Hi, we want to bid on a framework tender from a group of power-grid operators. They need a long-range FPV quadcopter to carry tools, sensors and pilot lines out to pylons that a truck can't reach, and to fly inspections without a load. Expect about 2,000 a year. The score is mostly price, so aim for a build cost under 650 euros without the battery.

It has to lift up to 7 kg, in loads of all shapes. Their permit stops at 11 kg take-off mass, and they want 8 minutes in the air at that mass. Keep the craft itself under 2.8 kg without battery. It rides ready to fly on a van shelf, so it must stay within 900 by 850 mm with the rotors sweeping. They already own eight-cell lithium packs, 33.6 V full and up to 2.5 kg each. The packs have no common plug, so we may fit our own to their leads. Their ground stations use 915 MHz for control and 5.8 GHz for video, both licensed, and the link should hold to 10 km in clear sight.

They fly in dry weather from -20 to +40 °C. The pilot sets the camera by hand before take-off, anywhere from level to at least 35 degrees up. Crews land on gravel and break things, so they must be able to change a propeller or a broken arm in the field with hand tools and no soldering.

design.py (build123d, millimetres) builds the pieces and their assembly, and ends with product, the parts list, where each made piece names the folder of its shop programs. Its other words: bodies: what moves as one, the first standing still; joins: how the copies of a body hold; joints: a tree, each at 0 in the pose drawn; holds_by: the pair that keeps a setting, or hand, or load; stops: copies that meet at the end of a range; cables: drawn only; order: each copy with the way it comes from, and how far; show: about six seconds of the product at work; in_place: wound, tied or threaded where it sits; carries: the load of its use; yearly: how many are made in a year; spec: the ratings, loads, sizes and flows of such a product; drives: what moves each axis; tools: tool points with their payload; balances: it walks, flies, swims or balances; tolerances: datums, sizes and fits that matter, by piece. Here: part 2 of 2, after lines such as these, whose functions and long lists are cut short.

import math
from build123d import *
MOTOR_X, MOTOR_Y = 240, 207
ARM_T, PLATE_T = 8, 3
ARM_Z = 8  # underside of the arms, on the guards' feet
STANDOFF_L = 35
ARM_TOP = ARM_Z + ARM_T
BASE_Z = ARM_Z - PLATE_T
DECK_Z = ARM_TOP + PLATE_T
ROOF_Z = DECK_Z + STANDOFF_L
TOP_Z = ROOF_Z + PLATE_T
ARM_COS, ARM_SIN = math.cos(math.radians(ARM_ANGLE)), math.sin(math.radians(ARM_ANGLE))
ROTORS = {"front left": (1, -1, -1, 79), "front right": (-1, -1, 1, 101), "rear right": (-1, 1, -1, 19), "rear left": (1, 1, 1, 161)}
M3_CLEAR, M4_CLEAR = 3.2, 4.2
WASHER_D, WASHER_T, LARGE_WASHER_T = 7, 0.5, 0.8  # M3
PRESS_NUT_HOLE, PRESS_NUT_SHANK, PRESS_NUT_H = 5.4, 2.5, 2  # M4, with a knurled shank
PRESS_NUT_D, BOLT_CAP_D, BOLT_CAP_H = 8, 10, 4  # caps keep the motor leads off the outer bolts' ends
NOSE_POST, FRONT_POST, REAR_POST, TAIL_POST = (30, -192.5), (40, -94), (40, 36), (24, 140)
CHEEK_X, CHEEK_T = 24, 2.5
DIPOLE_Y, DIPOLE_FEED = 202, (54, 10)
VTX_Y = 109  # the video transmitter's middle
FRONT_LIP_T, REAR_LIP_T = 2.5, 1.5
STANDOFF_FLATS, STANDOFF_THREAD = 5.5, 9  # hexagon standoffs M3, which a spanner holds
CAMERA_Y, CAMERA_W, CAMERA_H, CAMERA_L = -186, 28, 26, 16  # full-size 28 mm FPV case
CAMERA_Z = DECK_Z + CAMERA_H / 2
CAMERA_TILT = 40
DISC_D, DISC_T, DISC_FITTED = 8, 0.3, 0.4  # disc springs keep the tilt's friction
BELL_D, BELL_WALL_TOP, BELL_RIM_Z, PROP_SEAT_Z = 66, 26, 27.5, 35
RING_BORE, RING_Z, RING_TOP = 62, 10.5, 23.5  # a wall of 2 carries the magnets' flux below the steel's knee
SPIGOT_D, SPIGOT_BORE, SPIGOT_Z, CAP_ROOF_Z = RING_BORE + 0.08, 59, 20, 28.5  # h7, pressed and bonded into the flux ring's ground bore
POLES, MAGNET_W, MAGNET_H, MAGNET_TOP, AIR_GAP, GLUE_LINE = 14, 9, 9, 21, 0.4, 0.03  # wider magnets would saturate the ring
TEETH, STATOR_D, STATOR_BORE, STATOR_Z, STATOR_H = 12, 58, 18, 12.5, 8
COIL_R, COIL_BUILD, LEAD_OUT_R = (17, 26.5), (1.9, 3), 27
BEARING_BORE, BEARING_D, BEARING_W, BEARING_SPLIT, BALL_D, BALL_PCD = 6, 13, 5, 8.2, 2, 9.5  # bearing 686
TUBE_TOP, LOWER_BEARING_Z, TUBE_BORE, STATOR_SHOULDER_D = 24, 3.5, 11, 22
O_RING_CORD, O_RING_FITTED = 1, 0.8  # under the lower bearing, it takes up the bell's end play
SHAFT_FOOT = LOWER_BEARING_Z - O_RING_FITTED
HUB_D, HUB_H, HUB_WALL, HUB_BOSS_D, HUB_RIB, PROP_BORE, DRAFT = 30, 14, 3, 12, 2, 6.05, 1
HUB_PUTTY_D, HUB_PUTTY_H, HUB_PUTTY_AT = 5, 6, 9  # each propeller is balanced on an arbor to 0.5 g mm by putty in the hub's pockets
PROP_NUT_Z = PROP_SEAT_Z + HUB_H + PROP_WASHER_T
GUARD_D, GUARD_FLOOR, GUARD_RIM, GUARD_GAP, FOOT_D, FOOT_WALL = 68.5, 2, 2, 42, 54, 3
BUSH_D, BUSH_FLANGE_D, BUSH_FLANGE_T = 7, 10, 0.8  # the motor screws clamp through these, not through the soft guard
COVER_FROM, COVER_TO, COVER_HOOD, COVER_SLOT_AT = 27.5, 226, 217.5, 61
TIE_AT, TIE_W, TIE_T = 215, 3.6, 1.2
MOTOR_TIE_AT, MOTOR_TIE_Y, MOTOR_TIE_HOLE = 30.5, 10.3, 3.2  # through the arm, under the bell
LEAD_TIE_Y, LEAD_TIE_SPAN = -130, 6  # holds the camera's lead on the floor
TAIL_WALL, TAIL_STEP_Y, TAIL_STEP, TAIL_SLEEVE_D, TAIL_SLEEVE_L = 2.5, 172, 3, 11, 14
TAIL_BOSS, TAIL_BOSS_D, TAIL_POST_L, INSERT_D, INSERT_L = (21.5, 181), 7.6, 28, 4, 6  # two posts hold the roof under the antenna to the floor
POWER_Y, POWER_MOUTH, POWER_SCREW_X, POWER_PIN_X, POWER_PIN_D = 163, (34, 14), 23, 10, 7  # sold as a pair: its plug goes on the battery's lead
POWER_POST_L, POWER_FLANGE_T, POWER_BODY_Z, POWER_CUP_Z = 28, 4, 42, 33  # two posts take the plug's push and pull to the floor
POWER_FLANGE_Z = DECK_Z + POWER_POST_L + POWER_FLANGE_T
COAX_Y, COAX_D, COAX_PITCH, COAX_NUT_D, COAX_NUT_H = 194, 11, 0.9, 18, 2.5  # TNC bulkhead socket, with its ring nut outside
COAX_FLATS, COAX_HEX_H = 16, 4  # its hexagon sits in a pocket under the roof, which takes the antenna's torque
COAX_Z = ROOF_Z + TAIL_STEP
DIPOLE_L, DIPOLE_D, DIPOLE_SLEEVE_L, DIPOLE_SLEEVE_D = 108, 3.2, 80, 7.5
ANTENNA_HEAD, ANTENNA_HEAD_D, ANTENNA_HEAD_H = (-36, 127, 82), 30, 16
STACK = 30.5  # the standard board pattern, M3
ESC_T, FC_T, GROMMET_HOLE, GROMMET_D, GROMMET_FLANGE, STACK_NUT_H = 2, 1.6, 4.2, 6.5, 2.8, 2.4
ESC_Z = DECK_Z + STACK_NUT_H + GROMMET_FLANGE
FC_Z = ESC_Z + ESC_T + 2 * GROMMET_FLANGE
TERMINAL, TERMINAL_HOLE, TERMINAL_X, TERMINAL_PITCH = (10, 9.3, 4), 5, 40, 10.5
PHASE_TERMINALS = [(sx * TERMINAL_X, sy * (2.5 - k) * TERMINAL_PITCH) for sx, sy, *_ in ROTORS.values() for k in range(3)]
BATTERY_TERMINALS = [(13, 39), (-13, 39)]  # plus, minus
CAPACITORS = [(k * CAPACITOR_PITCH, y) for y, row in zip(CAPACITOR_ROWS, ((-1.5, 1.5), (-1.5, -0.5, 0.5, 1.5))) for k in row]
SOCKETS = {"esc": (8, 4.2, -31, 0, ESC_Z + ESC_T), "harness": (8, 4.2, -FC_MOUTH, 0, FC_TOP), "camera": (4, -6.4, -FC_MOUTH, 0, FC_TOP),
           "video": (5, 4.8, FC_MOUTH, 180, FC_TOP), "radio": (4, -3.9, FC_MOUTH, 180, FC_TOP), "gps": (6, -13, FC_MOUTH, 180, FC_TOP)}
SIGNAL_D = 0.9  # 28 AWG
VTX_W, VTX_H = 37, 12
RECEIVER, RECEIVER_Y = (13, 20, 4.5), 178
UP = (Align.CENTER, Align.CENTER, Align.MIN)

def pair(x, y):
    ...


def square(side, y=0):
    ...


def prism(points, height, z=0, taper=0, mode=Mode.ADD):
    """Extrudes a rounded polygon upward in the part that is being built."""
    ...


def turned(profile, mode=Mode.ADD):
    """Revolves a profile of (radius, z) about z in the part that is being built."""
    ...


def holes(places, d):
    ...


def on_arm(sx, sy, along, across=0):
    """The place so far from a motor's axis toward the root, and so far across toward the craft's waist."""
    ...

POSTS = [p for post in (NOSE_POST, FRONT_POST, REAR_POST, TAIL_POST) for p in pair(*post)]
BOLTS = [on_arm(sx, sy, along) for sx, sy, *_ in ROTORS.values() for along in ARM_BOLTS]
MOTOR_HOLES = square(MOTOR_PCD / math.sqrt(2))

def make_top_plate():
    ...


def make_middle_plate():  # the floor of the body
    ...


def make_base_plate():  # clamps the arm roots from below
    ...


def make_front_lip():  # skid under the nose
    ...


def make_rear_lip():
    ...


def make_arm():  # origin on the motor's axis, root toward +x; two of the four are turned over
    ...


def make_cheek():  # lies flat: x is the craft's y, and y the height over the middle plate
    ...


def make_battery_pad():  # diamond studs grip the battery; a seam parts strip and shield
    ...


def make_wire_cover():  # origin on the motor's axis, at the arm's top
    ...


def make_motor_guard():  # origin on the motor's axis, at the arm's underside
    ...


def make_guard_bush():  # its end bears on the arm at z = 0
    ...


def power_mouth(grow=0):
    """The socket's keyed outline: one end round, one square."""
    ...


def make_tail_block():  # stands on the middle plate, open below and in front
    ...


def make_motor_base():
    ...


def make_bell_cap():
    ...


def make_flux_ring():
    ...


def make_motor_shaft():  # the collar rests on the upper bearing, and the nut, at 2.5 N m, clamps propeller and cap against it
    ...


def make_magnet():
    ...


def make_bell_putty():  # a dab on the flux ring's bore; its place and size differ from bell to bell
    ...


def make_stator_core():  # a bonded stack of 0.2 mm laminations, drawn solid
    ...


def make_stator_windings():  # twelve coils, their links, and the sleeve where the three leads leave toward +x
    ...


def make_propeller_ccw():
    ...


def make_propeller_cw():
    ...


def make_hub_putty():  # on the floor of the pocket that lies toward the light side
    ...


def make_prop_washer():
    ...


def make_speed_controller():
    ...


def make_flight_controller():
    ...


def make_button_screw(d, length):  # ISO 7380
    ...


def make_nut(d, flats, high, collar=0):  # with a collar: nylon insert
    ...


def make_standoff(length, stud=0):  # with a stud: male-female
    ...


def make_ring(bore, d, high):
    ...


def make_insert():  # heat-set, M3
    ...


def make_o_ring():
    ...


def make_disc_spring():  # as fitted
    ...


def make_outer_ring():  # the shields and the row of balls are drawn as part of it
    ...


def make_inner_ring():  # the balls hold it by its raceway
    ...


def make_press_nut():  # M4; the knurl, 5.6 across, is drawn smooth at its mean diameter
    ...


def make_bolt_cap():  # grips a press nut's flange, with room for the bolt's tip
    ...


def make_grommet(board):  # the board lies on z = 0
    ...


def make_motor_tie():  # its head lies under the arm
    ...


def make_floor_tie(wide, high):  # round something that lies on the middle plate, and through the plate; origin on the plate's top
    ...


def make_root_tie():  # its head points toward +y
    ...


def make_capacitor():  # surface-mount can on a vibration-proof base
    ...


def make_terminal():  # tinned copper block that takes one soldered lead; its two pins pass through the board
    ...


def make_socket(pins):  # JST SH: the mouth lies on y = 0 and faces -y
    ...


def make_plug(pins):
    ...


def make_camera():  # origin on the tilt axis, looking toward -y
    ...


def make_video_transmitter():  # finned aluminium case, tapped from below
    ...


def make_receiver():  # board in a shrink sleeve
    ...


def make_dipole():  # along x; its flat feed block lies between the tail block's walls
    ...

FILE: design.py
def make_power_socket():  # in the craft's coordinates
    with BuildPart() as housing:
        prism(power_mouth(), ROOF_Z + 2 - POWER_BODY_Z, z=POWER_BODY_Z)
        with BuildSketch(Plane.XY.offset(POWER_FLANGE_Z)):
            with Locations((0, POWER_Y)):
                SlotOverall(2 * POWER_SCREW_X + 8, POWER_MOUTH[1] + 2)
        extrude(amount=-POWER_FLANGE_T)
        prism(power_mouth(-1.3), 20, z=POWER_BODY_Z + 3, mode=Mode.SUBTRACT)
        with Locations(*pair(POWER_PIN_X, POWER_Y)):
            add(make_power_pin(), mode=Mode.SUBTRACT)
        holes(pair(POWER_SCREW_X, POWER_Y), M3_CLEAR)
    return housing.part


def make_power_pin():  # with its solder cup below
    r = POWER_PIN_D / 2
    with BuildPart() as pin:
        turned([(0, POWER_CUP_Z), (r + 1, POWER_CUP_Z), (r + 1, POWER_BODY_Z), (r, POWER_BODY_Z), (r, POWER_BODY_Z + 3), (r + 0.5, POWER_BODY_Z + 3), (r + 0.5, POWER_BODY_Z + 4),
                (r, POWER_BODY_Z + 4), (r, ROOF_Z + 0.5, 1.2), (0, ROOF_Z + 0.5)])
    return pin.part


def make_coax_socket():  # it comes through the tail block's roof from below; the roof's top is z = 0
    r = COAX_D / 2
    with BuildPart() as socket:
        turned([(0, -22), (3, -22), (3, -9), (r, -9), (r, 8), (3.5, 8), (3.5, 5), (0, 5)])
        with BuildSketch(Plane.XY.offset(-TAIL_WALL)):
            RegularPolygon(COAX_FLATS / 2, 6, major_radius=False)
        extrude(amount=-COAX_HEX_H)
    return socket.part


def make_coax_nut():  # round, with a knurled rim that is drawn smooth
    with BuildPart() as nut:
        turned([(COAX_D / 2, 0), (COAX_NUT_D / 2, 0), (COAX_NUT_D / 2, COAX_NUT_H, 0.8), (COAX_D / 2, COAX_NUT_H)])
    return nut.part


def make_video_antenna():  # elbow plug, bent stem and round head; origin on the tail block's roof
    x, y, z = ANTENNA_HEAD[0], ANTENNA_HEAD[1] - COAX_Y, ANTENNA_HEAD[2] - COAX_Z
    stem = [((-9, 0.5, 10.3), (-0.75, -0.66, 0), 1.7), ((-16.5, -9.5, 12), (-0.5, -0.86, 0.1), 3.3), ((-23.5, -26, 17), (-0.35, -0.9, 0.25), 5),
            ((-29, -42, 23), (-0.3, -0.88, 0.37), 6.2), ((x + 1.5, y + 7, z + 7.5), (-0.25, -0.9, 0.35), 7)]
    with BuildPart() as antenna:
        turned([(COAX_D / 2, 2.8), (6.5, 2.8), (6.5, 8), (5.5, 8.5), (5.5, 12.5, 1.5), (0, 12.5), (0, 8), (COAX_D / 2, 8)])
        with BuildLine() as elbow:
            TangentArc(stem[0][0], (-3.5, 2, 10.3), tangent=[-v for v in stem[0][1]])
        with BuildSketch(Plane(stem[0][0], z_dir=stem[0][1])):
            Circle(stem[0][2])
        sweep()
        for at, way, r in stem:
            with BuildSketch(Plane(at, x_dir=Vector(way).cross(Vector(0, 0, 1)), z_dir=way)):
                Circle(r)
        loft()
        with BuildPart() as head:
            with Locations((x, y, z)):
                Cylinder(ANTENNA_HEAD_D / 2, ANTENNA_HEAD_H, align=UP)
            fillet(head.edges().filter_by(GeomType.CIRCLE), 3.5)
    return antenna.part


# ================================================================ places
def arm_place(sx, sy, z):
    """On a motor's axis, with +x along its arm toward the root."""
    return Location((sx * MOTOR_X, sy * MOTOR_Y, z), (0, 0, math.degrees(math.atan2(-sy * ARM_SIN, -sx * ARM_COS))))


def from_below(places, z):
    return [Location((x, y, z), (180, 0, 0)) for x, y in places]


def from_above(places, z):
    return [Location((x, y, z)) for x, y in places]


SIDES = [rotor[:2] for rotor in ROTORS.values()]
MOTORS = [arm_place(sx, sy, ARM_TOP) for sx, sy in SIDES]
ARMS = [arm_place(sx, sy, ARM_Z) if sx * sy > 0 else arm_place(sx, sy, ARM_TOP) * Rot(180, 0, 0) for sx, sy in SIDES]
TIES = [arm_place(sx, sy, ARM_TOP) * Pos(TIE_AT, 0, 0) * Rot(0, 0, 0 if sx * sy > 0 else 180) for sx, sy in SIDES]
BELLS = [Location((sx * MOTOR_X, sy * MOTOR_Y, ARM_TOP), (0, 0, angle)) for sx, sy, _, angle in ROTORS.values()]
BEARING_ZS = (LOWER_BEARING_Z, TUBE_TOP - BEARING_W)
SOCKET_PLACES = {name: Location((x, y, z), (0, 0, turn)) for name, (_, x, y, turn, z) in SOCKETS.items()}

if __name__ == "__main__":
    arm, cheek, standoff, cover, guard, tie = make_arm(), make_cheek(), make_standoff(STANDOFF_L), make_wire_cover(), make_motor_guard(), make_root_tie()
    base, core, windings, cap, ring, shaft, magnet = make_motor_base(), make_stator_core(), make_stator_windings(), make_bell_cap(), make_flux_ring(), make_motor_shaft(), make_magnet()
    outer_ring, inner_ring = make_outer_ring(), make_inner_ring()
    cw, ccw, prop_washer, prop_nut = make_propeller_cw(), make_propeller_ccw(), make_prop_washer(), make_nut(6, 10, 5.2, 1.8)
    m3x6, m3x8, m3x10, m3x12, m3x20, m3x25, m4x16 = (make_button_screw(*size) for size in ((3, 6), (3, 8), (3, 10), (3, 12), (3, 20), (3, 25), (4, 16)))
    press_nut, nut, lock_nut = make_press_nut(), make_nut(3, 5.5, STACK_NUT_H), make_nut(3, 5.5, 2.4, 1.6)
    washer, large_washer, spacer = make_ring(M3_CLEAR, WASHER_D, WASHER_T), make_ring(M3_CLEAR, 9, LARGE_WASHER_T), make_ring(M3_CLEAR, 6, CHEEK_X - CAMERA_W / 2)
    disc_spring, o_ring, bush, post, motor_tie = make_disc_spring(), make_o_ring(), make_guard_bush(), make_standoff(POWER_POST_L), make_motor_tie()
    grommet, wide_grommet, terminal, power_pin = make_grommet(FC_T), make_grommet(ESC_T), make_terminal(), make_power_pin()
    socket_8, socket_4, plug_8, plug_4 = make_socket(8), make_socket(4), make_plug(8), make_plug(4)
    bolt_cap, capacitor, bell_putty, hub_putty = make_bolt_cap(), make_capacitor(), make_bell_putty(), make_hub_putty()
    insert, tail_post = make_insert(), make_standoff(TAIL_POST_L, INSERT_L)
    middle_posts, socket_posts = pair(*FRONT_POST) + pair(*REAR_POST), pair(POWER_SCREW_X, POWER_Y)
    assembly = Compound(children=[
        Location((0, 0, ARM_TOP)) * make_middle_plate(),  # Middle plate-1
        Location((0, 0, ROOF_Z)) * make_top_plate(),  # Top plate-1
        Location((0, 0, BASE_Z)) * make_base_plate(),  # Base plate-1
        Location((0, 0, ARM_TOP - FRONT_LIP_T)) * make_front_lip(),  # Front lip-1
        Location((0, 0, ARM_TOP - REAR_LIP_T)) * make_rear_lip(),  # Rear lip-1
        Location((0, 0, TOP_Z)) * make_battery_pad(),  # Battery pad-1
        *[place * arm for place in ARMS],  # Arm
        *[place * press_nut for place in from_above(BOLTS, DECK_Z)],  # Press nut
        *[place * m4x16 for place in from_below(BOLTS, BASE_Z)],  # Arm bolt
        *[place * bolt_cap for place in from_above(BOLTS[0::2], DECK_Z)],  # Bolt cap
        *[place * standoff for place in from_above(POSTS, DECK_Z)],  # Standoff
        *[place * m3x12 for place in from_below(pair(*NOSE_POST), ARM_TOP - FRONT_LIP_T) + from_below(pair(*TAIL_POST), ARM_TOP - REAR_LIP_T)],  # Lip screw
        *[place * m3x10 for place in from_below(middle_posts + socket_posts, ARM_TOP)],  # Floor screw
        *[place * large_washer for place in from_above(middle_posts, TOP_Z)],  # Top washer
        *[place * m3x10 for place in from_above(middle_posts, TOP_Z + LARGE_WASHER_T) + from_above(pair(*NOSE_POST) + pair(*TAIL_POST), TOP_Z)],  # Top screw
        *[arm_place(sx, sy, ARM_Z) * guard for sx, sy in SIDES],  # Motor guard
        *[place * cover for place in MOTORS],  # Wire cover
        *[place * tie for place in TIES],  # Root tie
        *[place * Pos(MOTOR_TIE_AT, 0, 0) * motor_tie for place in MOTORS],  # Motor tie
        *[place * base for place in MOTORS],  # Motor base
        *[place * hole * bush for place in MOTORS for hole in from_above(MOTOR_HOLES, -ARM_T)],  # Guard bush
        *[place * hole * m4x16 for place in MOTORS for hole in from_below(MOTOR_HOLES, -ARM_T - GUARD_FLOOR - BUSH_FLANGE_T)],  # Motor screw
        *[place * core for place in MOTORS],  # Stator core
        *[place * windings for place in MOTORS],  # Stator windings
        *[place * Pos(0, 0, z) * outer_ring for place in MOTORS for z in BEARING_ZS],  # Bearing outer ring
        *[place * Pos(0, 0, z) * inner_ring for place in BELLS for z in BEARING_ZS],  # Bearing inner ring
        *[place * shaft for place in BELLS],  # Motor shaft
        *[place * cap for place in BELLS],  # Bell cap
        *[place * ring for place in BELLS],  # Flux ring
        *[place * Rot(0, 0, 360 / POLES * k) * magnet for place in BELLS for k in range(POLES)],  # Magnet
        *[place * Rot(0, 0, 180 / POLES) * bell_putty for place in BELLS],  # Bell putty
        *[place * Pos(0, 0, SHAFT_FOOT + O_RING_FITTED / 2) * o_ring for place in BELLS],  # Shaft O-ring
        *[place * Pos(0, 0, SHAFT_FOOT - LARGE_WASHER_T) * large_washer for place in BELLS],  # Shaft washer
        *[place * Pos(0, 0, SHAFT_FOOT - LARGE_WASHER_T) * Rot(180, 0, 0) * m3x6 for place in BELLS],  # Shaft screw
        *[place * Pos(0, 0, PROP_SEAT_Z) * cw for place in BELLS[0::2]],  # Propeller CW
        *[place * Pos(0, 0, PROP_SEAT_Z) * ccw for place in BELLS[1::2]],  # Propeller CCW
        *[place * Rot(0, 0, 30) * Pos(HUB_PUTTY_AT, 0, PROP_SEAT_Z + HUB_H - HUB_WALL) * hub_putty for place in BELLS],  # Hub putty
        *[place * Pos(0, 0, PROP_SEAT_Z + HUB_H) * prop_washer for place in BELLS],  # Prop washer
        *[place * Pos(0, 0, PROP_NUT_Z) * prop_nut for place in BELLS],  # Prop nut
        *[Location(Plane((x, 0, DECK_Z), (0, 1, 0), (1, 0, 0))) * cheek for x in (CHEEK_X, -CHEEK_X - CHEEK_T)],  # Cheek
        Location((0, CAMERA_Y, CAMERA_Z)) * make_camera(),  # Camera-1
        Location((0, LEAD_TIE_Y, DECK_Z)) * make_floor_tie(LEAD_TIE_SPAN, SIGNAL_D),  # Lead tie-1
        *[Location((side * CAMERA_W / 2, CAMERA_Y, CAMERA_Z), (0, side * 90, 0)) * spacer for side in (1, -1)],  # Camera spacer
        *[Location((side * (CHEEK_X + CHEEK_T), CAMERA_Y, CAMERA_Z), (0, side * 90, 0)) * disc_spring for side in (1, -1)],  # Disc spring
        *[Location((side * (CHEEK_X + CHEEK_T + DISC_FITTED), CAMERA_Y, CAMERA_Z), (0, side * 90, 0)) * m3x20 for side in (1, -1)],  # Camera screw
        *[place * m3x25 for place in from_below(square(STACK), ARM_TOP)],  # Stack screw
        *[place * nut for place in from_above(square(STACK), DECK_Z)],  # Stack nut
        *[place * wide_grommet for place in from_above(square(STACK), ESC_Z)],  # Lower grommet
        *[place * grommet for place in from_above(square(STACK), FC_Z)],  # Upper grommet
        *[place * lock_nut for place in from_above(square(STACK), FC_Z + FC_T + GROMMET_FLANGE)],  # Stack lock nut
        Location((0, 0, ESC_Z)) * make_speed_controller(),  # Speed controller-1
        *[place * terminal for place in from_above(PHASE_TERMINALS + BATTERY_TERMINALS, ESC_Z + ESC_T)],  # Terminal
        *[place * capacitor for place in from_above(CAPACITORS, ESC_Z + ESC_T)],  # Capacitor
        Location((0, 0, FC_Z)) * make_flight_controller(),  # Flight controller-1
        *[SOCKET_PLACES[name] * socket_8 for name in ("esc", "harness")],  # Harness socket
        *[SOCKET_PLACES[name] * plug_8 for name in ("esc", "harness")],  # Harness plug
        *[SOCKET_PLACES[name] * socket_4 for name in ("camera", "radio")],  # Signal socket
        *[SOCKET_PLACES[name] * plug_4 for name in ("camera", "radio")],  # Signal plug
        SOCKET_PLACES["video"] * make_socket(5),  # Video socket-1
        SOCKET_PLACES["video"] * make_plug(5),  # Video plug-1
        SOCKET_PLACES["gps"] * make_socket(6),  # GPS socket-1
        Location((0, VTX_Y, DECK_Z)) * make_video_transmitter(),  # Video transmitter-1
        *[place * m3x8 for place in from_below(square(STACK, VTX_Y), ARM_TOP)],  # Transmitter screw
        Location((0, RECEIVER_Y, DECK_Z)) * make_receiver(),  # Receiver-1
        Location((0, DIPOLE_Y, DECK_Z + DIPOLE_SLEEVE_D / 2)) * make_dipole(),  # Receiver antenna-1
        Location((0, DIPOLE_Y, DECK_Z), (0, 0, 90)) * make_floor_tie(DIPOLE_FEED[1], DIPOLE_SLEEVE_D),  # Antenna tie-1
        Location((0, 0, DECK_Z)) * make_tail_block(),  # Tail block-1
        *[place * insert for place in from_below(pair(*TAIL_BOSS), DECK_Z + TAIL_POST_L)],  # Tail insert
        *[place * tail_post for place in from_above(pair(*TAIL_BOSS), DECK_Z)],  # Tail post
        *[place * m3x8 for place in from_below(pair(*TAIL_BOSS), ARM_TOP)],  # Tail screw
        Location((0, 0, 0)) * make_power_socket(),  # Power socket-1
        *[place * power_pin for place in from_above(pair(POWER_PIN_X, POWER_Y), 0)],  # Power pin
        *[place * post for place in from_above(socket_posts, DECK_Z)],  # Socket post
        *[place * washer for place in from_above(socket_posts, POWER_FLANGE_Z)],  # Socket washer
        *[place * m3x10 for place in from_above(socket_posts, POWER_FLANGE_Z + WASHER_T)],  # Socket screw
        Location((0, COAX_Y, COAX_Z)) * make_coax_socket(),  # Coax socket-1
        Location((0, COAX_Y, COAX_Z)) * make_coax_nut(),  # Coax nut-1
        Location((0, COAX_Y, COAX_Z)) * make_video_antenna(),  # Video antenna-1
    ])


# ================================================================ product
def names(piece, *numbers):
    return [f"{piece}-{n}" for n in numbers]


def every(piece, count):
    return names(piece, *range(1, count + 1))


def of_motor(k, piece, count):
    return names(piece, *range((k - 1) * count + 1, k * count + 1))


def made(material, finish, **more):
    return {"material": material, "finish": finish, **more}


def bought(name, material, finish, grams, **more):
    return {"bought": name, "material": material, "finish": finish, "grams": grams, **more}


def fastener(name):
    return {"bought": name, "finish": "blackened steel"}


def thread(male, d, pitch, start, end):
    return {"male": male, "d": d, "pitch": pitch, "from": list(start), "to": list(end)}


def lead(d, finish, *corners, radius=None, onto="frame"):
    """A cable on the frame, straight between its corners and bent round each. Where it ends on a body that moves, its last bend hangs free."""
    points, radius = [Vector(c) for c in corners], radius or 3.4 * d
    through = [(points[0], points[1] - points[0])]
    for a, b, c in zip(points, points[1:], points[2:]):
        before, after = (b - a).normalized(), (c - b).normalized()
        reach = radius * math.tan(math.radians(before.get_angle(after)) / 2)
        through += [(b - before * reach, before), (b + after * reach, after)]
    through.append((points[-1], points[-1] - points[-2]))
    if onto != "frame":
        del through[-3:-1]
    bodies = ["frame"] * (len(through) - 1) + [onto]
    return {"d": d, "finish": finish, "through": [[body, [round(v, 2) for v in at], [round(v, 3) for v in way.normalized()]] for body, (at, way) in zip(bodies, through)]}


def loom(finishes, *corners, onto="frame"):
    """Signal wires side by side, at the 1 mm pitch of their plugs, from pin 1 on: it lies toward -x in the front sockets and toward +x in the rear ones."""
    pitch = -math.copysign(1, corners[0][1])
    return [lead(SIGNAL_D, f"{finish} silicone", *[(x + pitch * (k - (len(finishes) - 1) / 2), y, z) for x, y, z in corners], radius=3.3, onto=onto) for k, finish in enumerate(finishes)]


def phase_lead(sx, sy, k):
    """Lead k, counted from the outside: from the windings, under the cover, over the bolt's cap and along the floor to its terminal."""
    across, low, high, end = (1 - k) * 3.1, ARM_TOP + 1.7, DECK_Z + BOLT_CAP_H + 1.6, ESC_Z + ESC_T + TERMINAL[2] - 0.3
    y = sy * (2.5 - k) * TERMINAL_PITCH
    lane = (42, 38.8, 35.6)[k] if sy < 0 else (33.5, 30.3, 27.1)[k]
    turn = (MOTOR_X + across * ARM_SIN - lane) / ARM_COS
    way = [(*on_arm(sx, sy, LEAD_OUT_R, across), low), (*on_arm(sx, sy, COVER_HOOD + 2, across), low), (*on_arm(sx, sy, COVER_TO + 6, across), high), (*on_arm(sx, sy, turn, across), high)]
    inner = TERMINAL_X - TERMINAL[0] / 2
    if sy < 0 and k == 0:
        way += [(sx * lane, -56, high), (sx * lane, -41, end), (sx * lane, y - TERMINAL[1] / 2, end)]
    elif sy < 0:
        swing = (31.5, 28.3)[k - 1]
        way += [(sx * lane, -56, high), (sx * swing, -42, end), (sx * swing, y - 3.5 * k - 3, end), (sx * inner, y, end)]
    else:
        way += [(sx * lane, 55, high), (sx * lane, 42, end), (sx * lane, y + 3.5 * k + 3, end), (sx * inner, y, end)]
    return lead(3, "black silicone", *way)


CARBON, BLACK, BELL_GREY = "#34363f plastic", "#17181d plastic", "#3d4354 anodised aluminium"
LAMINATE = "phenolic laminate"
PROPELLERS = ["Propeller CW-1", "Propeller CCW-1", "Propeller CW-2", "Propeller CCW-2"]
STATOR = "wound outrunner stator 58 x 8, 12 teeth, 380 KV, 50 milliohm, 33.6 V, 1570 W peak"
POWER_SOCKET = "two-pole panel power socket, 7 mm pins, 150 A steady, 200 A peak, with its anti-spark plug supplied loose"
PLUG_Z = {name: z + 1.5 for name, (*_, z) in SOCKETS.items()}
PLUG_AT = {name: (x, y + math.copysign(1.8, y), z + 1.5) for name, (_, x, y, _, z) in SOCKETS.items()}
FOUR_WIRES = ("black", "red", "yellow", "white")
FC_SOCKETS = ["Harness socket-2", "Video socket-1", "GPS socket-1"] + every("Signal socket", 2)
MOTOR_NUMBERS = range(1, len(ROTORS) + 1)
THREAD_LOCKED = [
    *zip(every("Arm bolt", 8), every("Press nut", 8)), *zip(every("Shaft screw", 4), every("Motor shaft", 4)),
    *[(screw, f"Motor base-{k}") for k in MOTOR_NUMBERS for screw in of_motor(k, "Motor screw", 4)],
    *zip(every("Lip screw", 4), names("Standoff", 1, 2, 7, 8)), *zip(every("Top screw", 8), names("Standoff", 3, 4, 5, 6, 1, 2, 7, 8)),
    *zip(every("Floor screw", 6), names("Standoff", 3, 4, 5, 6) + every("Socket post", 2)), *zip(every("Socket screw", 2), every("Socket post", 2)),
    *[(screw, "Camera-1") for screw in every("Camera screw", 2)], *[(screw, "Video transmitter-1") for screw in every("Transmitter screw", 4)], ("Coax nut-1", "Coax socket-1"),
    *zip(every("Tail post", 2), every("Tail insert", 2)), *zip(every("Tail screw", 2), every("Tail post", 2))]

MADE = {
    "Top plate": made(LAMINATE, CARBON), "Middle plate": made(LAMINATE, CARBON), "Base plate": made(LAMINATE, CARBON),
    "Front lip": made(LAMINATE, CARBON), "Rear lip": made(LAMINATE, CARBON), "Arm": made("carbon fibre", "#1f2128 plastic"), "Cheek": made(LAMINATE, CARBON),
    "Battery pad": made("rubber", "#141417 rubber"), "Wire cover": made("PC-ABS", "#272a35 plastic"),
    "Motor guard": made("TPU", BLACK), "Tail block": made("TPU", "#22242c plastic"),
    "Motor base": made("aluminium 6061-T6", "black anodised"), "Bell cap": made("aluminium 7075-T6", BELL_GREY),
    "Flux ring": made("mild steel S235", "#2b2e3a paint"),
    "Motor shaft": made("stainless steel 420", "stainless steel"),
    "Prop washer": made("aluminium 6061-T6", "black anodised"), "Guard bush": made("aluminium 6061-T6", "black anodised"),
    "Propeller CW": made("PA6-GF30", "#2c2e39 plastic"), "Propeller CCW": made("PA6-GF30", "#2c2e39 plastic"),
    "Speed controller": made("FR4", "black"), "Flight controller": made("FR4", "black"),
}


def motor_steps(k):
    """The guard grips the arm, the motor stands in its pilot, and four screws draw them together."""
    lower, upper = zip(of_motor(k, "Bearing outer ring", 2), of_motor(k, "Bearing inner ring", 2))
    return [
        {"group": f"bell {k}", "steps": [{"put": [f"Bell cap-{k}"]}, under([f"Motor shaft-{k}"], 45), under([f"Flux ring-{k}"], 10), under(of_motor(k, "Magnet", POLES), 20),
                                          under([f"Bell putty-{k}"], 20)]},
        {"group": f"motor {k}", "steps": [{"put": [f"Motor base-{k}"]}, under(lower, 15), over(upper, 15), over([f"Stator core-{k}", f"Stator windings-{k}"], 30),
                                           over([f"@bell {k}"], 40), under([f"Shaft O-ring-{k}"], 10), under([f"Shaft washer-{k}"], 10), under([f"Shaft screw-{k}"], 15)]},
        {"group": f"guard {k}", "steps": [{"put": [f"Motor guard-{k}"]}, under(of_motor(k, "Guard bush", 4))]},
        under([f"@guard {k}"]), over([f"@motor {k}"], 30), under(of_motor(k, "Motor screw", 4))]


def post_steps(posts, screws):
    """One post at a time is held by its hexagon while its screw goes in."""
    return [step for post, screw in zip(posts, screws) for step in (over([post]), under([screw]))]


def camera_steps():
    """Each pivot screw carries its spring, cheek and spacer into the camera, and the whole drops into the floor's slots."""
    sides = ((1, 1), (2, -1))
    return [*[{"group": f"pivot {n}", "steps": [{"put": [f"Camera screw-{n}"]}, *[beside([f"{piece}-{n}"], [-side, 0, 0], 30) for piece in ("Disc spring", "Cheek", "Camera spacer")]]}
              for n, side in sides],
            {"group": "camera", "steps": [{"put": ["Camera-1"]}, *[beside([f"@pivot {n}"], [side, 0, 0], 15) for n, side in sides]]}, over(["@camera"], 45)]


def over(copies, travel=20):
    return {"put": list(copies), "from": [0, 0, 1], "travel": travel}


def under(copies, travel=20):
    return {"put": list(copies), "from": [0, 0, -1], "travel": travel}


def beside(copies, way, travel):
    return {"put": list(copies), "from": way, "travel": travel}


product = {
    "name": "Long-range FPV quadcopter, 13 inch",
    "yearly": 2000,
    "pieces": {
        **{name: {"folder": name.lower().replace(" ", "_"), **entry} for name, entry in MADE.items()},
        "Press nut": bought("knurled press nut for laminate M4, shank 5.6 x 2.5, flange 8 x 2", "steel", "zinc steel", 0.8,
                            threads=[thread(False, 4, 0.7, (0, 0, PRESS_NUT_H), (0, 0, -PRESS_NUT_SHANK))]),
        "Bolt cap": bought("push-on cap for an 8 mm head, 10 x 4, nylon", "pa66", "#101013 plastic", 0.2),
        **{name: bought(f"hexagon standoff M3 x {length}, female-female, 5.5 across flats, aluminium", "aluminium", "black anodised", grams,
                        threads=[thread(False, 3, 0.5, (0, 0, 0), (0, 0, STANDOFF_THREAD)), thread(False, 3, 0.5, (0, 0, length), (0, 0, length - STANDOFF_THREAD))])
           for name, length, grams in (("Standoff", STANDOFF_L, 2.1), ("Socket post", POWER_POST_L, 1.6))},
        "Tail post": bought(f"hexagon standoff M3 x {TAIL_POST_L} + {INSERT_L}, male-female, 5.5 across flats, aluminium", "aluminium", "black anodised", 1.9,
                            threads=[thread(False, 3, 0.5, (0, 0, 0), (0, 0, STANDOFF_THREAD)), thread(True, 3, 0.5, (0, 0, TAIL_POST_L), (0, 0, TAIL_POST_L + INSERT_L))]),
        "Tail insert": {"bought": "INSERT M3x6"}, "Tail screw": fastener("ISO7380 M3x8"),
        "Bell putty": bought("two-part epoxy balancing putty", "epoxy", "#2f6fb5 plastic", 0.04),
        "Hub putty": bought("two-part epoxy balancing putty, black", "epoxy", BLACK, 0.2),
        "Arm bolt": fastener("ISO7380 M4x16"), "Motor screw": fastener("ISO7380 M4x16"),
        "Lip screw": fastener("ISO7380 M3x12"), "Floor screw": fastener("ISO7380 M3x10"),
        "Top screw": {"bought": "ISO7380 M3x10", "finish": "#6f6a66 steel"},
        **dict.fromkeys(("Top washer", "Shaft washer"), bought("large washer ISO7093 M3, 9 x 0.8, black zinc", "steel", "blackened steel", 0.35)),
        "Shaft O-ring": {"bought": "ORING 6x1"}, "Socket washer": {"bought": "ISO7089 M3"}, "Shaft screw": fastener("ISO7380 M3x6"), "Prop nut": fastener("ISO7040 M6"),
        "Camera screw": fastener("ISO7380 M3x20"), "Stack screw": fastener("ISO7380 M3x25"), "Stack nut": {"bought": "ISO4032 M3"},
        "Stack lock nut": {"bought": "ISO10511 M3"}, "Transmitter screw": fastener("ISO7380 M3x8"), "Socket screw": fastener("ISO7380 M3x10"),
        "Bearing outer ring": {"bought": "BEARING 686"}, "Bearing inner ring": {"bought": "BEARING 686"},
        "Stator core": bought(STATOR, "silicon steel", "#3f7a46 paint", 83), "Stator windings": bought(STATOR, "enamelled copper", "copper", 48),
        "Magnet": bought("neodymium arc magnet N52SH, 9 x 9 x 1.6, outer radius 31", "neodymium", "nickel", 0.96),
        "Root tie": bought("cable tie 3.6 x 140, nylon, 180 N", "pa66", "#101013 plastic", 0.7, flexible=True),
        **dict.fromkeys(("Motor tie", "Lead tie", "Antenna tie"), bought("cable tie 2.5 x 100, nylon, 80 N", "pa66", "#101013 plastic", 0.25, flexible=True)),
        "Camera": bought("low-light FPV camera, 28 mm case, 1500 lines, 5 V 0.6 W", "aluminium and glass", "#23262f plastic", 30,
                         threads=[thread(False, 3, 0.5, (side * CAMERA_W / 2, 0, 0), (side * (CAMERA_W / 2 - 8.5), 0, 0)) for side in (1, -1)]),
        "Disc spring": bought("disc spring DIN 2093, 8 x 3.2 x 0.3, free height 0.55, 90 N as fitted", "spring steel", "blackened steel", 0.1),
        "Camera spacer": bought("aluminium round spacer M3 x 10, plain, outside 6", "aluminium", "black anodised", 0.55),
        "Lower grommet": bought("silicone board grommet M3, for a 4.2 mm hole in 2 mm", "silicone", "#d2691e rubber", 0.2),
        "Upper grommet": bought("silicone board grommet M3, for a 4.2 mm hole in 1.6 mm", "silicone", "#d2691e rubber", 0.2),
        "Terminal": bought("solder terminal block 10 x 9.3 x 4 with pins of 4.8 and 1.5 mm, tinned copper, 200 A", "copper", "#e6e0d0 tin", 3.6),
        "Capacitor": bought("hybrid polymer capacitor 220 uF 50 V, 10 x 16.5, surface mount, 10 milliohm, 5 A ripple", "aluminium", "aluminium", 2.1),
        "Harness socket": bought("JST SH socket, 8 pins, side entry", "nylon", "#ece6d6 plastic", 0.2), "Harness plug": bought("JST SH plug, 8 pins", "nylon", "white plastic", 0.1),
        "Signal socket": bought("JST SH socket, 4 pins, side entry", "nylon", "#ece6d6 plastic", 0.1), "Signal plug": bought("JST SH plug, 4 pins", "nylon", "white plastic", 0.05),
        "Video socket": bought("JST SH socket, 5 pins, side entry", "nylon", "#ece6d6 plastic", 0.12), "Video plug": bought("JST SH plug, 5 pins", "nylon", "white plastic", 0.06),
        "GPS socket": bought("JST SH socket, 6 pins, side entry", "nylon", "#ece6d6 plastic", 0.15),
        "Video transmitter": bought("video transmitter 5.8 GHz with heat sink, 7 to 28 V, 3 W output", "aluminium", "black anodised", 26,
                                    threads=[thread(False, 3, 0.5, (x, y, 0), (x, y, 6.5)) for x, y in square(STACK)]),
        "Receiver": bought("control receiver 915 MHz, 5 V 0.5 W", "FR4", "black plastic", 2),
        "Receiver antenna": bought("short T dipole antenna 915 MHz, 108 long, tuned by loading coils in its sleeves", "nylon and copper", BLACK, 6),
        "Power socket": bought(POWER_SOCKET, "nylon", "#d98a1c plastic", 8),
        "Power pin": bought(POWER_SOCKET, "brass", "gold", 6.5),
        "Coax socket": bought("TNC bulkhead socket with pigtail, rear mount, hexagon 16", "brass", "#d8c8a8 nickel", 14, threads=[thread(True, COAX_D, COAX_PITCH, (0, 0, -TAIL_WALL), (0, 0, 8))]),
        "Coax nut": bought("TNC bulkhead ring nut, knurled, 18 x 2.5", "brass", "#d8c8a8 nickel", 3.3, threads=[thread(False, COAX_D, COAX_PITCH, (0, 0, 0), (0, 0, COAX_NUT_H))]),
        "Video antenna": bought("5.8 GHz circular antenna on a bent stem, TNC elbow plug", "ABS and brass", "#43454f plastic", 24,
                                threads=[thread(False, COAX_D, COAX_PITCH, (0, 0, 2.8), (0, 0, 8))]),
    },
    "bodies": {
        "frame": ["Middle plate-1"],
        **{f"{name} rotor": [f"{piece}-{k}" for piece in ("Motor shaft", "Bell cap", "Flux ring", "Shaft O-ring", "Shaft washer", "Shaft screw", "Prop washer", "Prop nut", "Bell putty", "Hub putty")]
           + [PROPELLERS[k - 1]] + of_motor(k, "Magnet", POLES) + of_motor(k, "Bearing inner ring", 2) for k, name in enumerate(ROTORS, 1)},
        "camera": ["Camera-1"] + every("Camera spacer", 2) + every("Disc spring", 2) + every("Camera screw", 2),
    },

    "joins": [
        *[[nut, "Middle plate-1", "press"] for nut in every("Press nut", 8)],
        *[[cap, nut, "press"] for cap, nut in zip(every("Bolt cap", 4), every("Press nut", 8)[0::2])],
        *[[insert, "Tail block-1", "press"] for insert in every("Tail insert", 2)],  # set hot
        *[[bush, f"Motor guard-{k}", "press"] for k in MOTOR_NUMBERS for bush in of_motor(k, "Guard bush", 4)],
        *[[putty, prop, "glue"] for putty, prop in zip(every("Hub putty", 4), PROPELLERS)],
        *[[f"{a}-{k}", f"{b}-{k}", how] for k in MOTOR_NUMBERS for a, b, how in (
            ("Motor shaft", "Bell cap", "press"), ("Flux ring", "Bell cap", "press"), ("Stator core", "Motor base", "glue"), ("Bell putty", "Flux ring", "glue"),
            *[(tie, held, "tie") for tie in ("Root tie", "Motor tie") for held in ("Arm", "Wire cover")])],
        # thread lock, which a key undoes: weak at a post's upper end, so that this screw lets go first, and medium elsewhere
        *[[screw, tapped, "glue"] for screw, tapped in THREAD_LOCKED],
        *[[f"Flux ring-{k}", f"Bell cap-{k}", "glue"] for k in MOTOR_NUMBERS],  # retaining compound for press fits, on the bare spigot
        *[[magnet, f"Flux ring-{k}", "glue"] for k in MOTOR_NUMBERS for magnet in of_motor(k, "Magnet", POLES)],
        *[[ring, f"Motor base-{k}", "press"] for k in MOTOR_NUMBERS for ring in of_motor(k, "Bearing outer ring", 2)],
        *[[part, "Speed controller-1", "solder"] for part in every("Terminal", 14) + every("Capacitor", 6) + ["Harness socket-1"]],
        *[[part, "Flight controller-1", "solder"] for part in FC_SOCKETS],
        # the plugs hold by their friction ribs and pull out by hand
        *[[f"{kind} plug-{n}", f"{kind} socket-{n}", "press"] for kind, count in (("Harness", 2), ("Signal", 2), ("Video", 1)) for n in range(1, count + 1)],
        ["Antenna tie-1", "Receiver antenna-1", "tie"], ["Antenna tie-1", "Middle plate-1", "tie"], ["Lead tie-1", "Middle plate-1", "tie"],
        ["Battery pad-1", "Top plate-1", "glue"], ["Receiver-1", "Middle plate-1", "glue"],  # both by double-sided tape
    ],
    "joints": [
        *[{"name": name, "type": "hinge", "on": "frame", "moves": f"{name} rotor", "at": [sx * MOTOR_X, sy * MOTOR_Y, ARM_TOP + STATOR_Z], "axis": [0, 0, sense]}
          for name, (sx, sy, sense, _) in ROTORS.items()],
        {"name": "camera tilt", "type": "hinge", "on": "frame", "moves": "camera", "at": [0, CAMERA_Y, CAMERA_Z], "axis": [-1, 0, 0], "range": [0, CAMERA_TILT],
         "holds_by": ["Camera spacer-1", "Cheek-1"]},
    ],
    "stops": [{"joint": "camera tilt", "at": 0, "between": ["Camera-1", "Middle plate-1"]}, {"joint": "camera tilt", "at": CAMERA_TILT, "between": ["Camera-1", "Top plate-1"]}],
    # 380 rpm a volt is 0.025 N m an ampere: 29 A steady and 45 A peak. Full throttle on a full pack (0.11 ohm a motor in all) would settle at 10,800 rpm and 47 A;
    # the controllers hold 46 A. A hover asks 0.58 N m at the rated 11 kg, and 0.64 with both the heaviest payload and the heaviest battery.
    "drives": [{"joint": name, "by": [f"Stator core-{k}", of_motor(k, "Magnet", POLES)[0]], "rated": 0.7, "peak": 1.1, "speed": 10500 * 6, "brake": False} for k, name in enumerate(ROTORS, 1)],
    "tools": [{"on": "Base plate-1", "at": [0, 0, BASE_Z], "payload_kg": 7}],  # strapped under the base plate; a load deeper than the feet is launched from a stand
    "balances": True,
    # Battery rail: eight cells at the tail socket, 33.6 V full, about 70 A in a loaded hover and 185 A peak; two 8 AWG leads to the speed controller. Six capacitors
    # on that board (1320 uF, 30 A of ripple against 23 A in a hover) and a surge diode lie across it. It has no fuse, which could cut the motors in flight. Battery and straps are the pilot's.
    # Motors: each has its own three-phase bridge and shunt on the speed controller and three 16 AWG leads; position comes from back-EMF and braking is electric.
    # Each controller reads its shunt and holds 46 A; its comparator shuts the bridge off at 83 A, as when a propeller is blocked.
    # Harness, eight wires: battery voltage behind a 1.5 A fuse (0.5 A drawn), ground, the four shunts' sum at 15 mV an ampere, telemetry and four throttle signals between the two boards.
    # 5 V from the flight controller (0.5 A drawn): camera and receiver, each on a four-wire lead with the supply on the same pins; the buzzer; the socket for an optional GPS and compass.
    # 10 V (1 A drawn): video transmitter, on a five-wire lead that fits no other socket. Volts, amperes, used charge, link quality and warnings are laid over the video.
    # 3.3 V: each board has its own regulator, for the four motor controllers, and for processor, inertial sensor, barometer and display chip.
    # Stop: the receiver's disarm command stops all four bridges; pulling the battery plug isolates the craft.
    # Lost link: it levels out, sinks by the barometer, disarms on the ground and sounds the buzzer; with a GPS plugged in, it flies home first.
    "cables": [
        *[phase_lead(sx, sy, k) for sx, sy in SIDES for k in range(3)],
        *[lead(6.5, finish, *[(math.copysign(across, x), *rest) for across, *rest in (
            (POWER_PIN_X, POWER_Y - POWER_PIN_D / 2 - 1, 37), (POWER_PIN_X, 151, 37), (3.4, 134, 41), (3.4, 97, 45), (abs(x), 72, 41), (abs(x), 54, 32.5), (abs(x), y, 32.5))])
          for (x, y), finish in zip(BATTERY_TERMINALS, ("#e0560f silicone", "black silicone"))],
        *loom(FOUR_WIRES + ("green", "blue", "grey", "orange"), PLUG_AT["esc"], (PLUG_AT["esc"][0], -38, PLUG_Z["esc"]), (PLUG_AT["harness"][0], -38, PLUG_Z["harness"]), PLUG_AT["harness"]),
        *loom(FOUR_WIRES, PLUG_AT["camera"], (-6.4, -33, PLUG_Z["camera"]), (-6.4, -44, 46), (-6.4, -60, 46), (-3, -85, 24), (0, LEAD_TIE_Y + 10, DECK_Z + SIGNAL_D / 2),
              (0, LEAD_TIE_Y - 8, DECK_Z + SIGNAL_D / 2), (0, -158, 36), (0, CAMERA_Y + CAMERA_L / 2, 36), onto="camera"),
        *loom(FOUR_WIRES + ("black",), PLUG_AT["video"], (4.8, 50, PLUG_Z["video"]), (8, 76, 25), (8, VTX_Y - VTX_W / 2, 25)),
        *loom(FOUR_WIRES, PLUG_AT["radio"], (-3.9, 75, PLUG_Z["radio"]), (-14, 130, 35), (-14, 146, 22), (-3, 160, 21.5),
             (-3, RECEIVER_Y - RECEIVER[1] / 2, 21.5)),
        lead(2.5, "#b0784a plastic", (0, VTX_Y + VTX_W / 2, 25), (0, 150, 25), (0, 178, 38), (0, COAX_Y - 3, 38)),
        lead(1.2, "black plastic", (4, RECEIVER_Y + RECEIVER[1] / 2, 22), (4, DIPOLE_Y - DIPOLE_FEED[1] / 2, 22)),
    ],
    "order": [
        {"put": ["Middle plate-1"]},
        over(every("Press nut", 8)), under(every("Stack screw", 4), 30), over(every("Stack nut", 4), 30),
        *post_steps(names("Standoff", 3, 4, 5, 6) + every("Socket post", 2), every("Floor screw", 6)),
        under(["Front lip-1"]), *post_steps(names("Standoff", 1, 2), names("Lip screw", 1, 2)), under(["Rear lip-1"]), *post_steps(names("Standoff", 7, 8), names("Lip screw", 3, 4)),
        # for the arms the frame lies upside down in a nest that sets the diagonals
        *[under([arm]) for arm in every("Arm", 4)], under(["Base plate-1"]), under(every("Arm bolt", 8)), over(every("Bolt cap", 4)),
        *[step for k in MOTOR_NUMBERS for step in motor_steps(k)],
        {"group": "speed controller", "steps": [{"put": ["Speed controller-1"]}, over(every("Terminal", 14) + every("Capacitor", 6) + ["Harness socket-1"]),
                                                over(every("Lower grommet", 4))]},
        over(["@speed controller"], 40),
        *[{"put": [f"Wire cover-{k}"], "path": [[0, 0, 3.9], [-sx * 8 * ARM_COS, -sy * 8 * ARM_SIN, 0], [0, 0, 30]]} for k, (sx, sy) in enumerate(SIDES, 1)],
        {"put": every("Root tie", 4) + every("Motor tie", 4), "in_place": "tied"},
        {"group": "flight controller", "steps": [{"put": ["Flight controller-1"]}, over(FC_SOCKETS), over(every("Upper grommet", 4))]},
        over(["@flight controller"], 30), over(every("Stack lock nut", 4)),
        beside(every("Harness plug", 2) + ["Signal plug-1"], [0, -1, 0], 6), beside(["Signal plug-2", "Video plug-1"], [0, 1, 0], 6),
        over(["Video transmitter-1", "Receiver-1", "Receiver antenna-1"], 40), under(every("Transmitter screw", 4)), {"put": ["Antenna tie-1"], "in_place": "tied"},
        over(["Power socket-1"] + every("Power pin", 2), 30), over(every("Socket washer", 2)), over(every("Socket screw", 2)),
        {"group": "tail", "steps": [{"put": ["Tail block-1"]}, under(every("Tail insert", 2)), under(["Coax socket-1"], 50), over(["Coax nut-1"]), under(every("Tail post", 2))]},
        over(["@tail"], 45), under(every("Tail screw", 2)),
        *camera_steps(), {"put": ["Lead tie-1"], "in_place": "tied"},
        over(["Top plate-1"]), over(every("Top washer", 4)), over(every("Top screw", 8)), over(["Battery pad-1"]), over(["Video antenna-1"]),
        *[step for k, prop in enumerate(PROPELLERS, 1) for step in ({"group": f"propeller {k}", "steps": [{"put": [prop]}, under([f"Hub putty-{k}"])]}, over([f"@propeller {k}"], 35))],
        over(every("Prop washer", 4)), over(every("Prop nut", 4)),
    ],
    "show": [
        {"move": {"camera tilt": 30}, "seconds": 1},
        {"move": {name: 360 for name in ROTORS}, "seconds": 1.5},
        {"move": {name: 2520 for name in ROTORS}, "seconds": 3, "steady": True},
        {"move": {"camera tilt": 0, **{name: 2880 for name in ROTORS}}, "seconds": 1},
    ],
    "carries": [{"on": ["Base plate-1"], "newtons": 70}, {"on": ["Battery pad-1"], "newtons": 25}],  # payload and battery
    "tolerances": {"Bell cap": {"features": [{"at": [SPIGOT_D / 2, 0, (MAGNET_TOP + RING_TOP) / 2], "size": "h7", "ra": 0.8}]}},  # the spigot stays tight in its ring in frost
    "spec": {
        "grams": 2600,
        "volts": 33.6,
        "loads": [{"on": f"Bell cap-{k}", "newtons": 52, "way": [0, 0, 1]} for k in MOTOR_NUMBERS],
    },
}
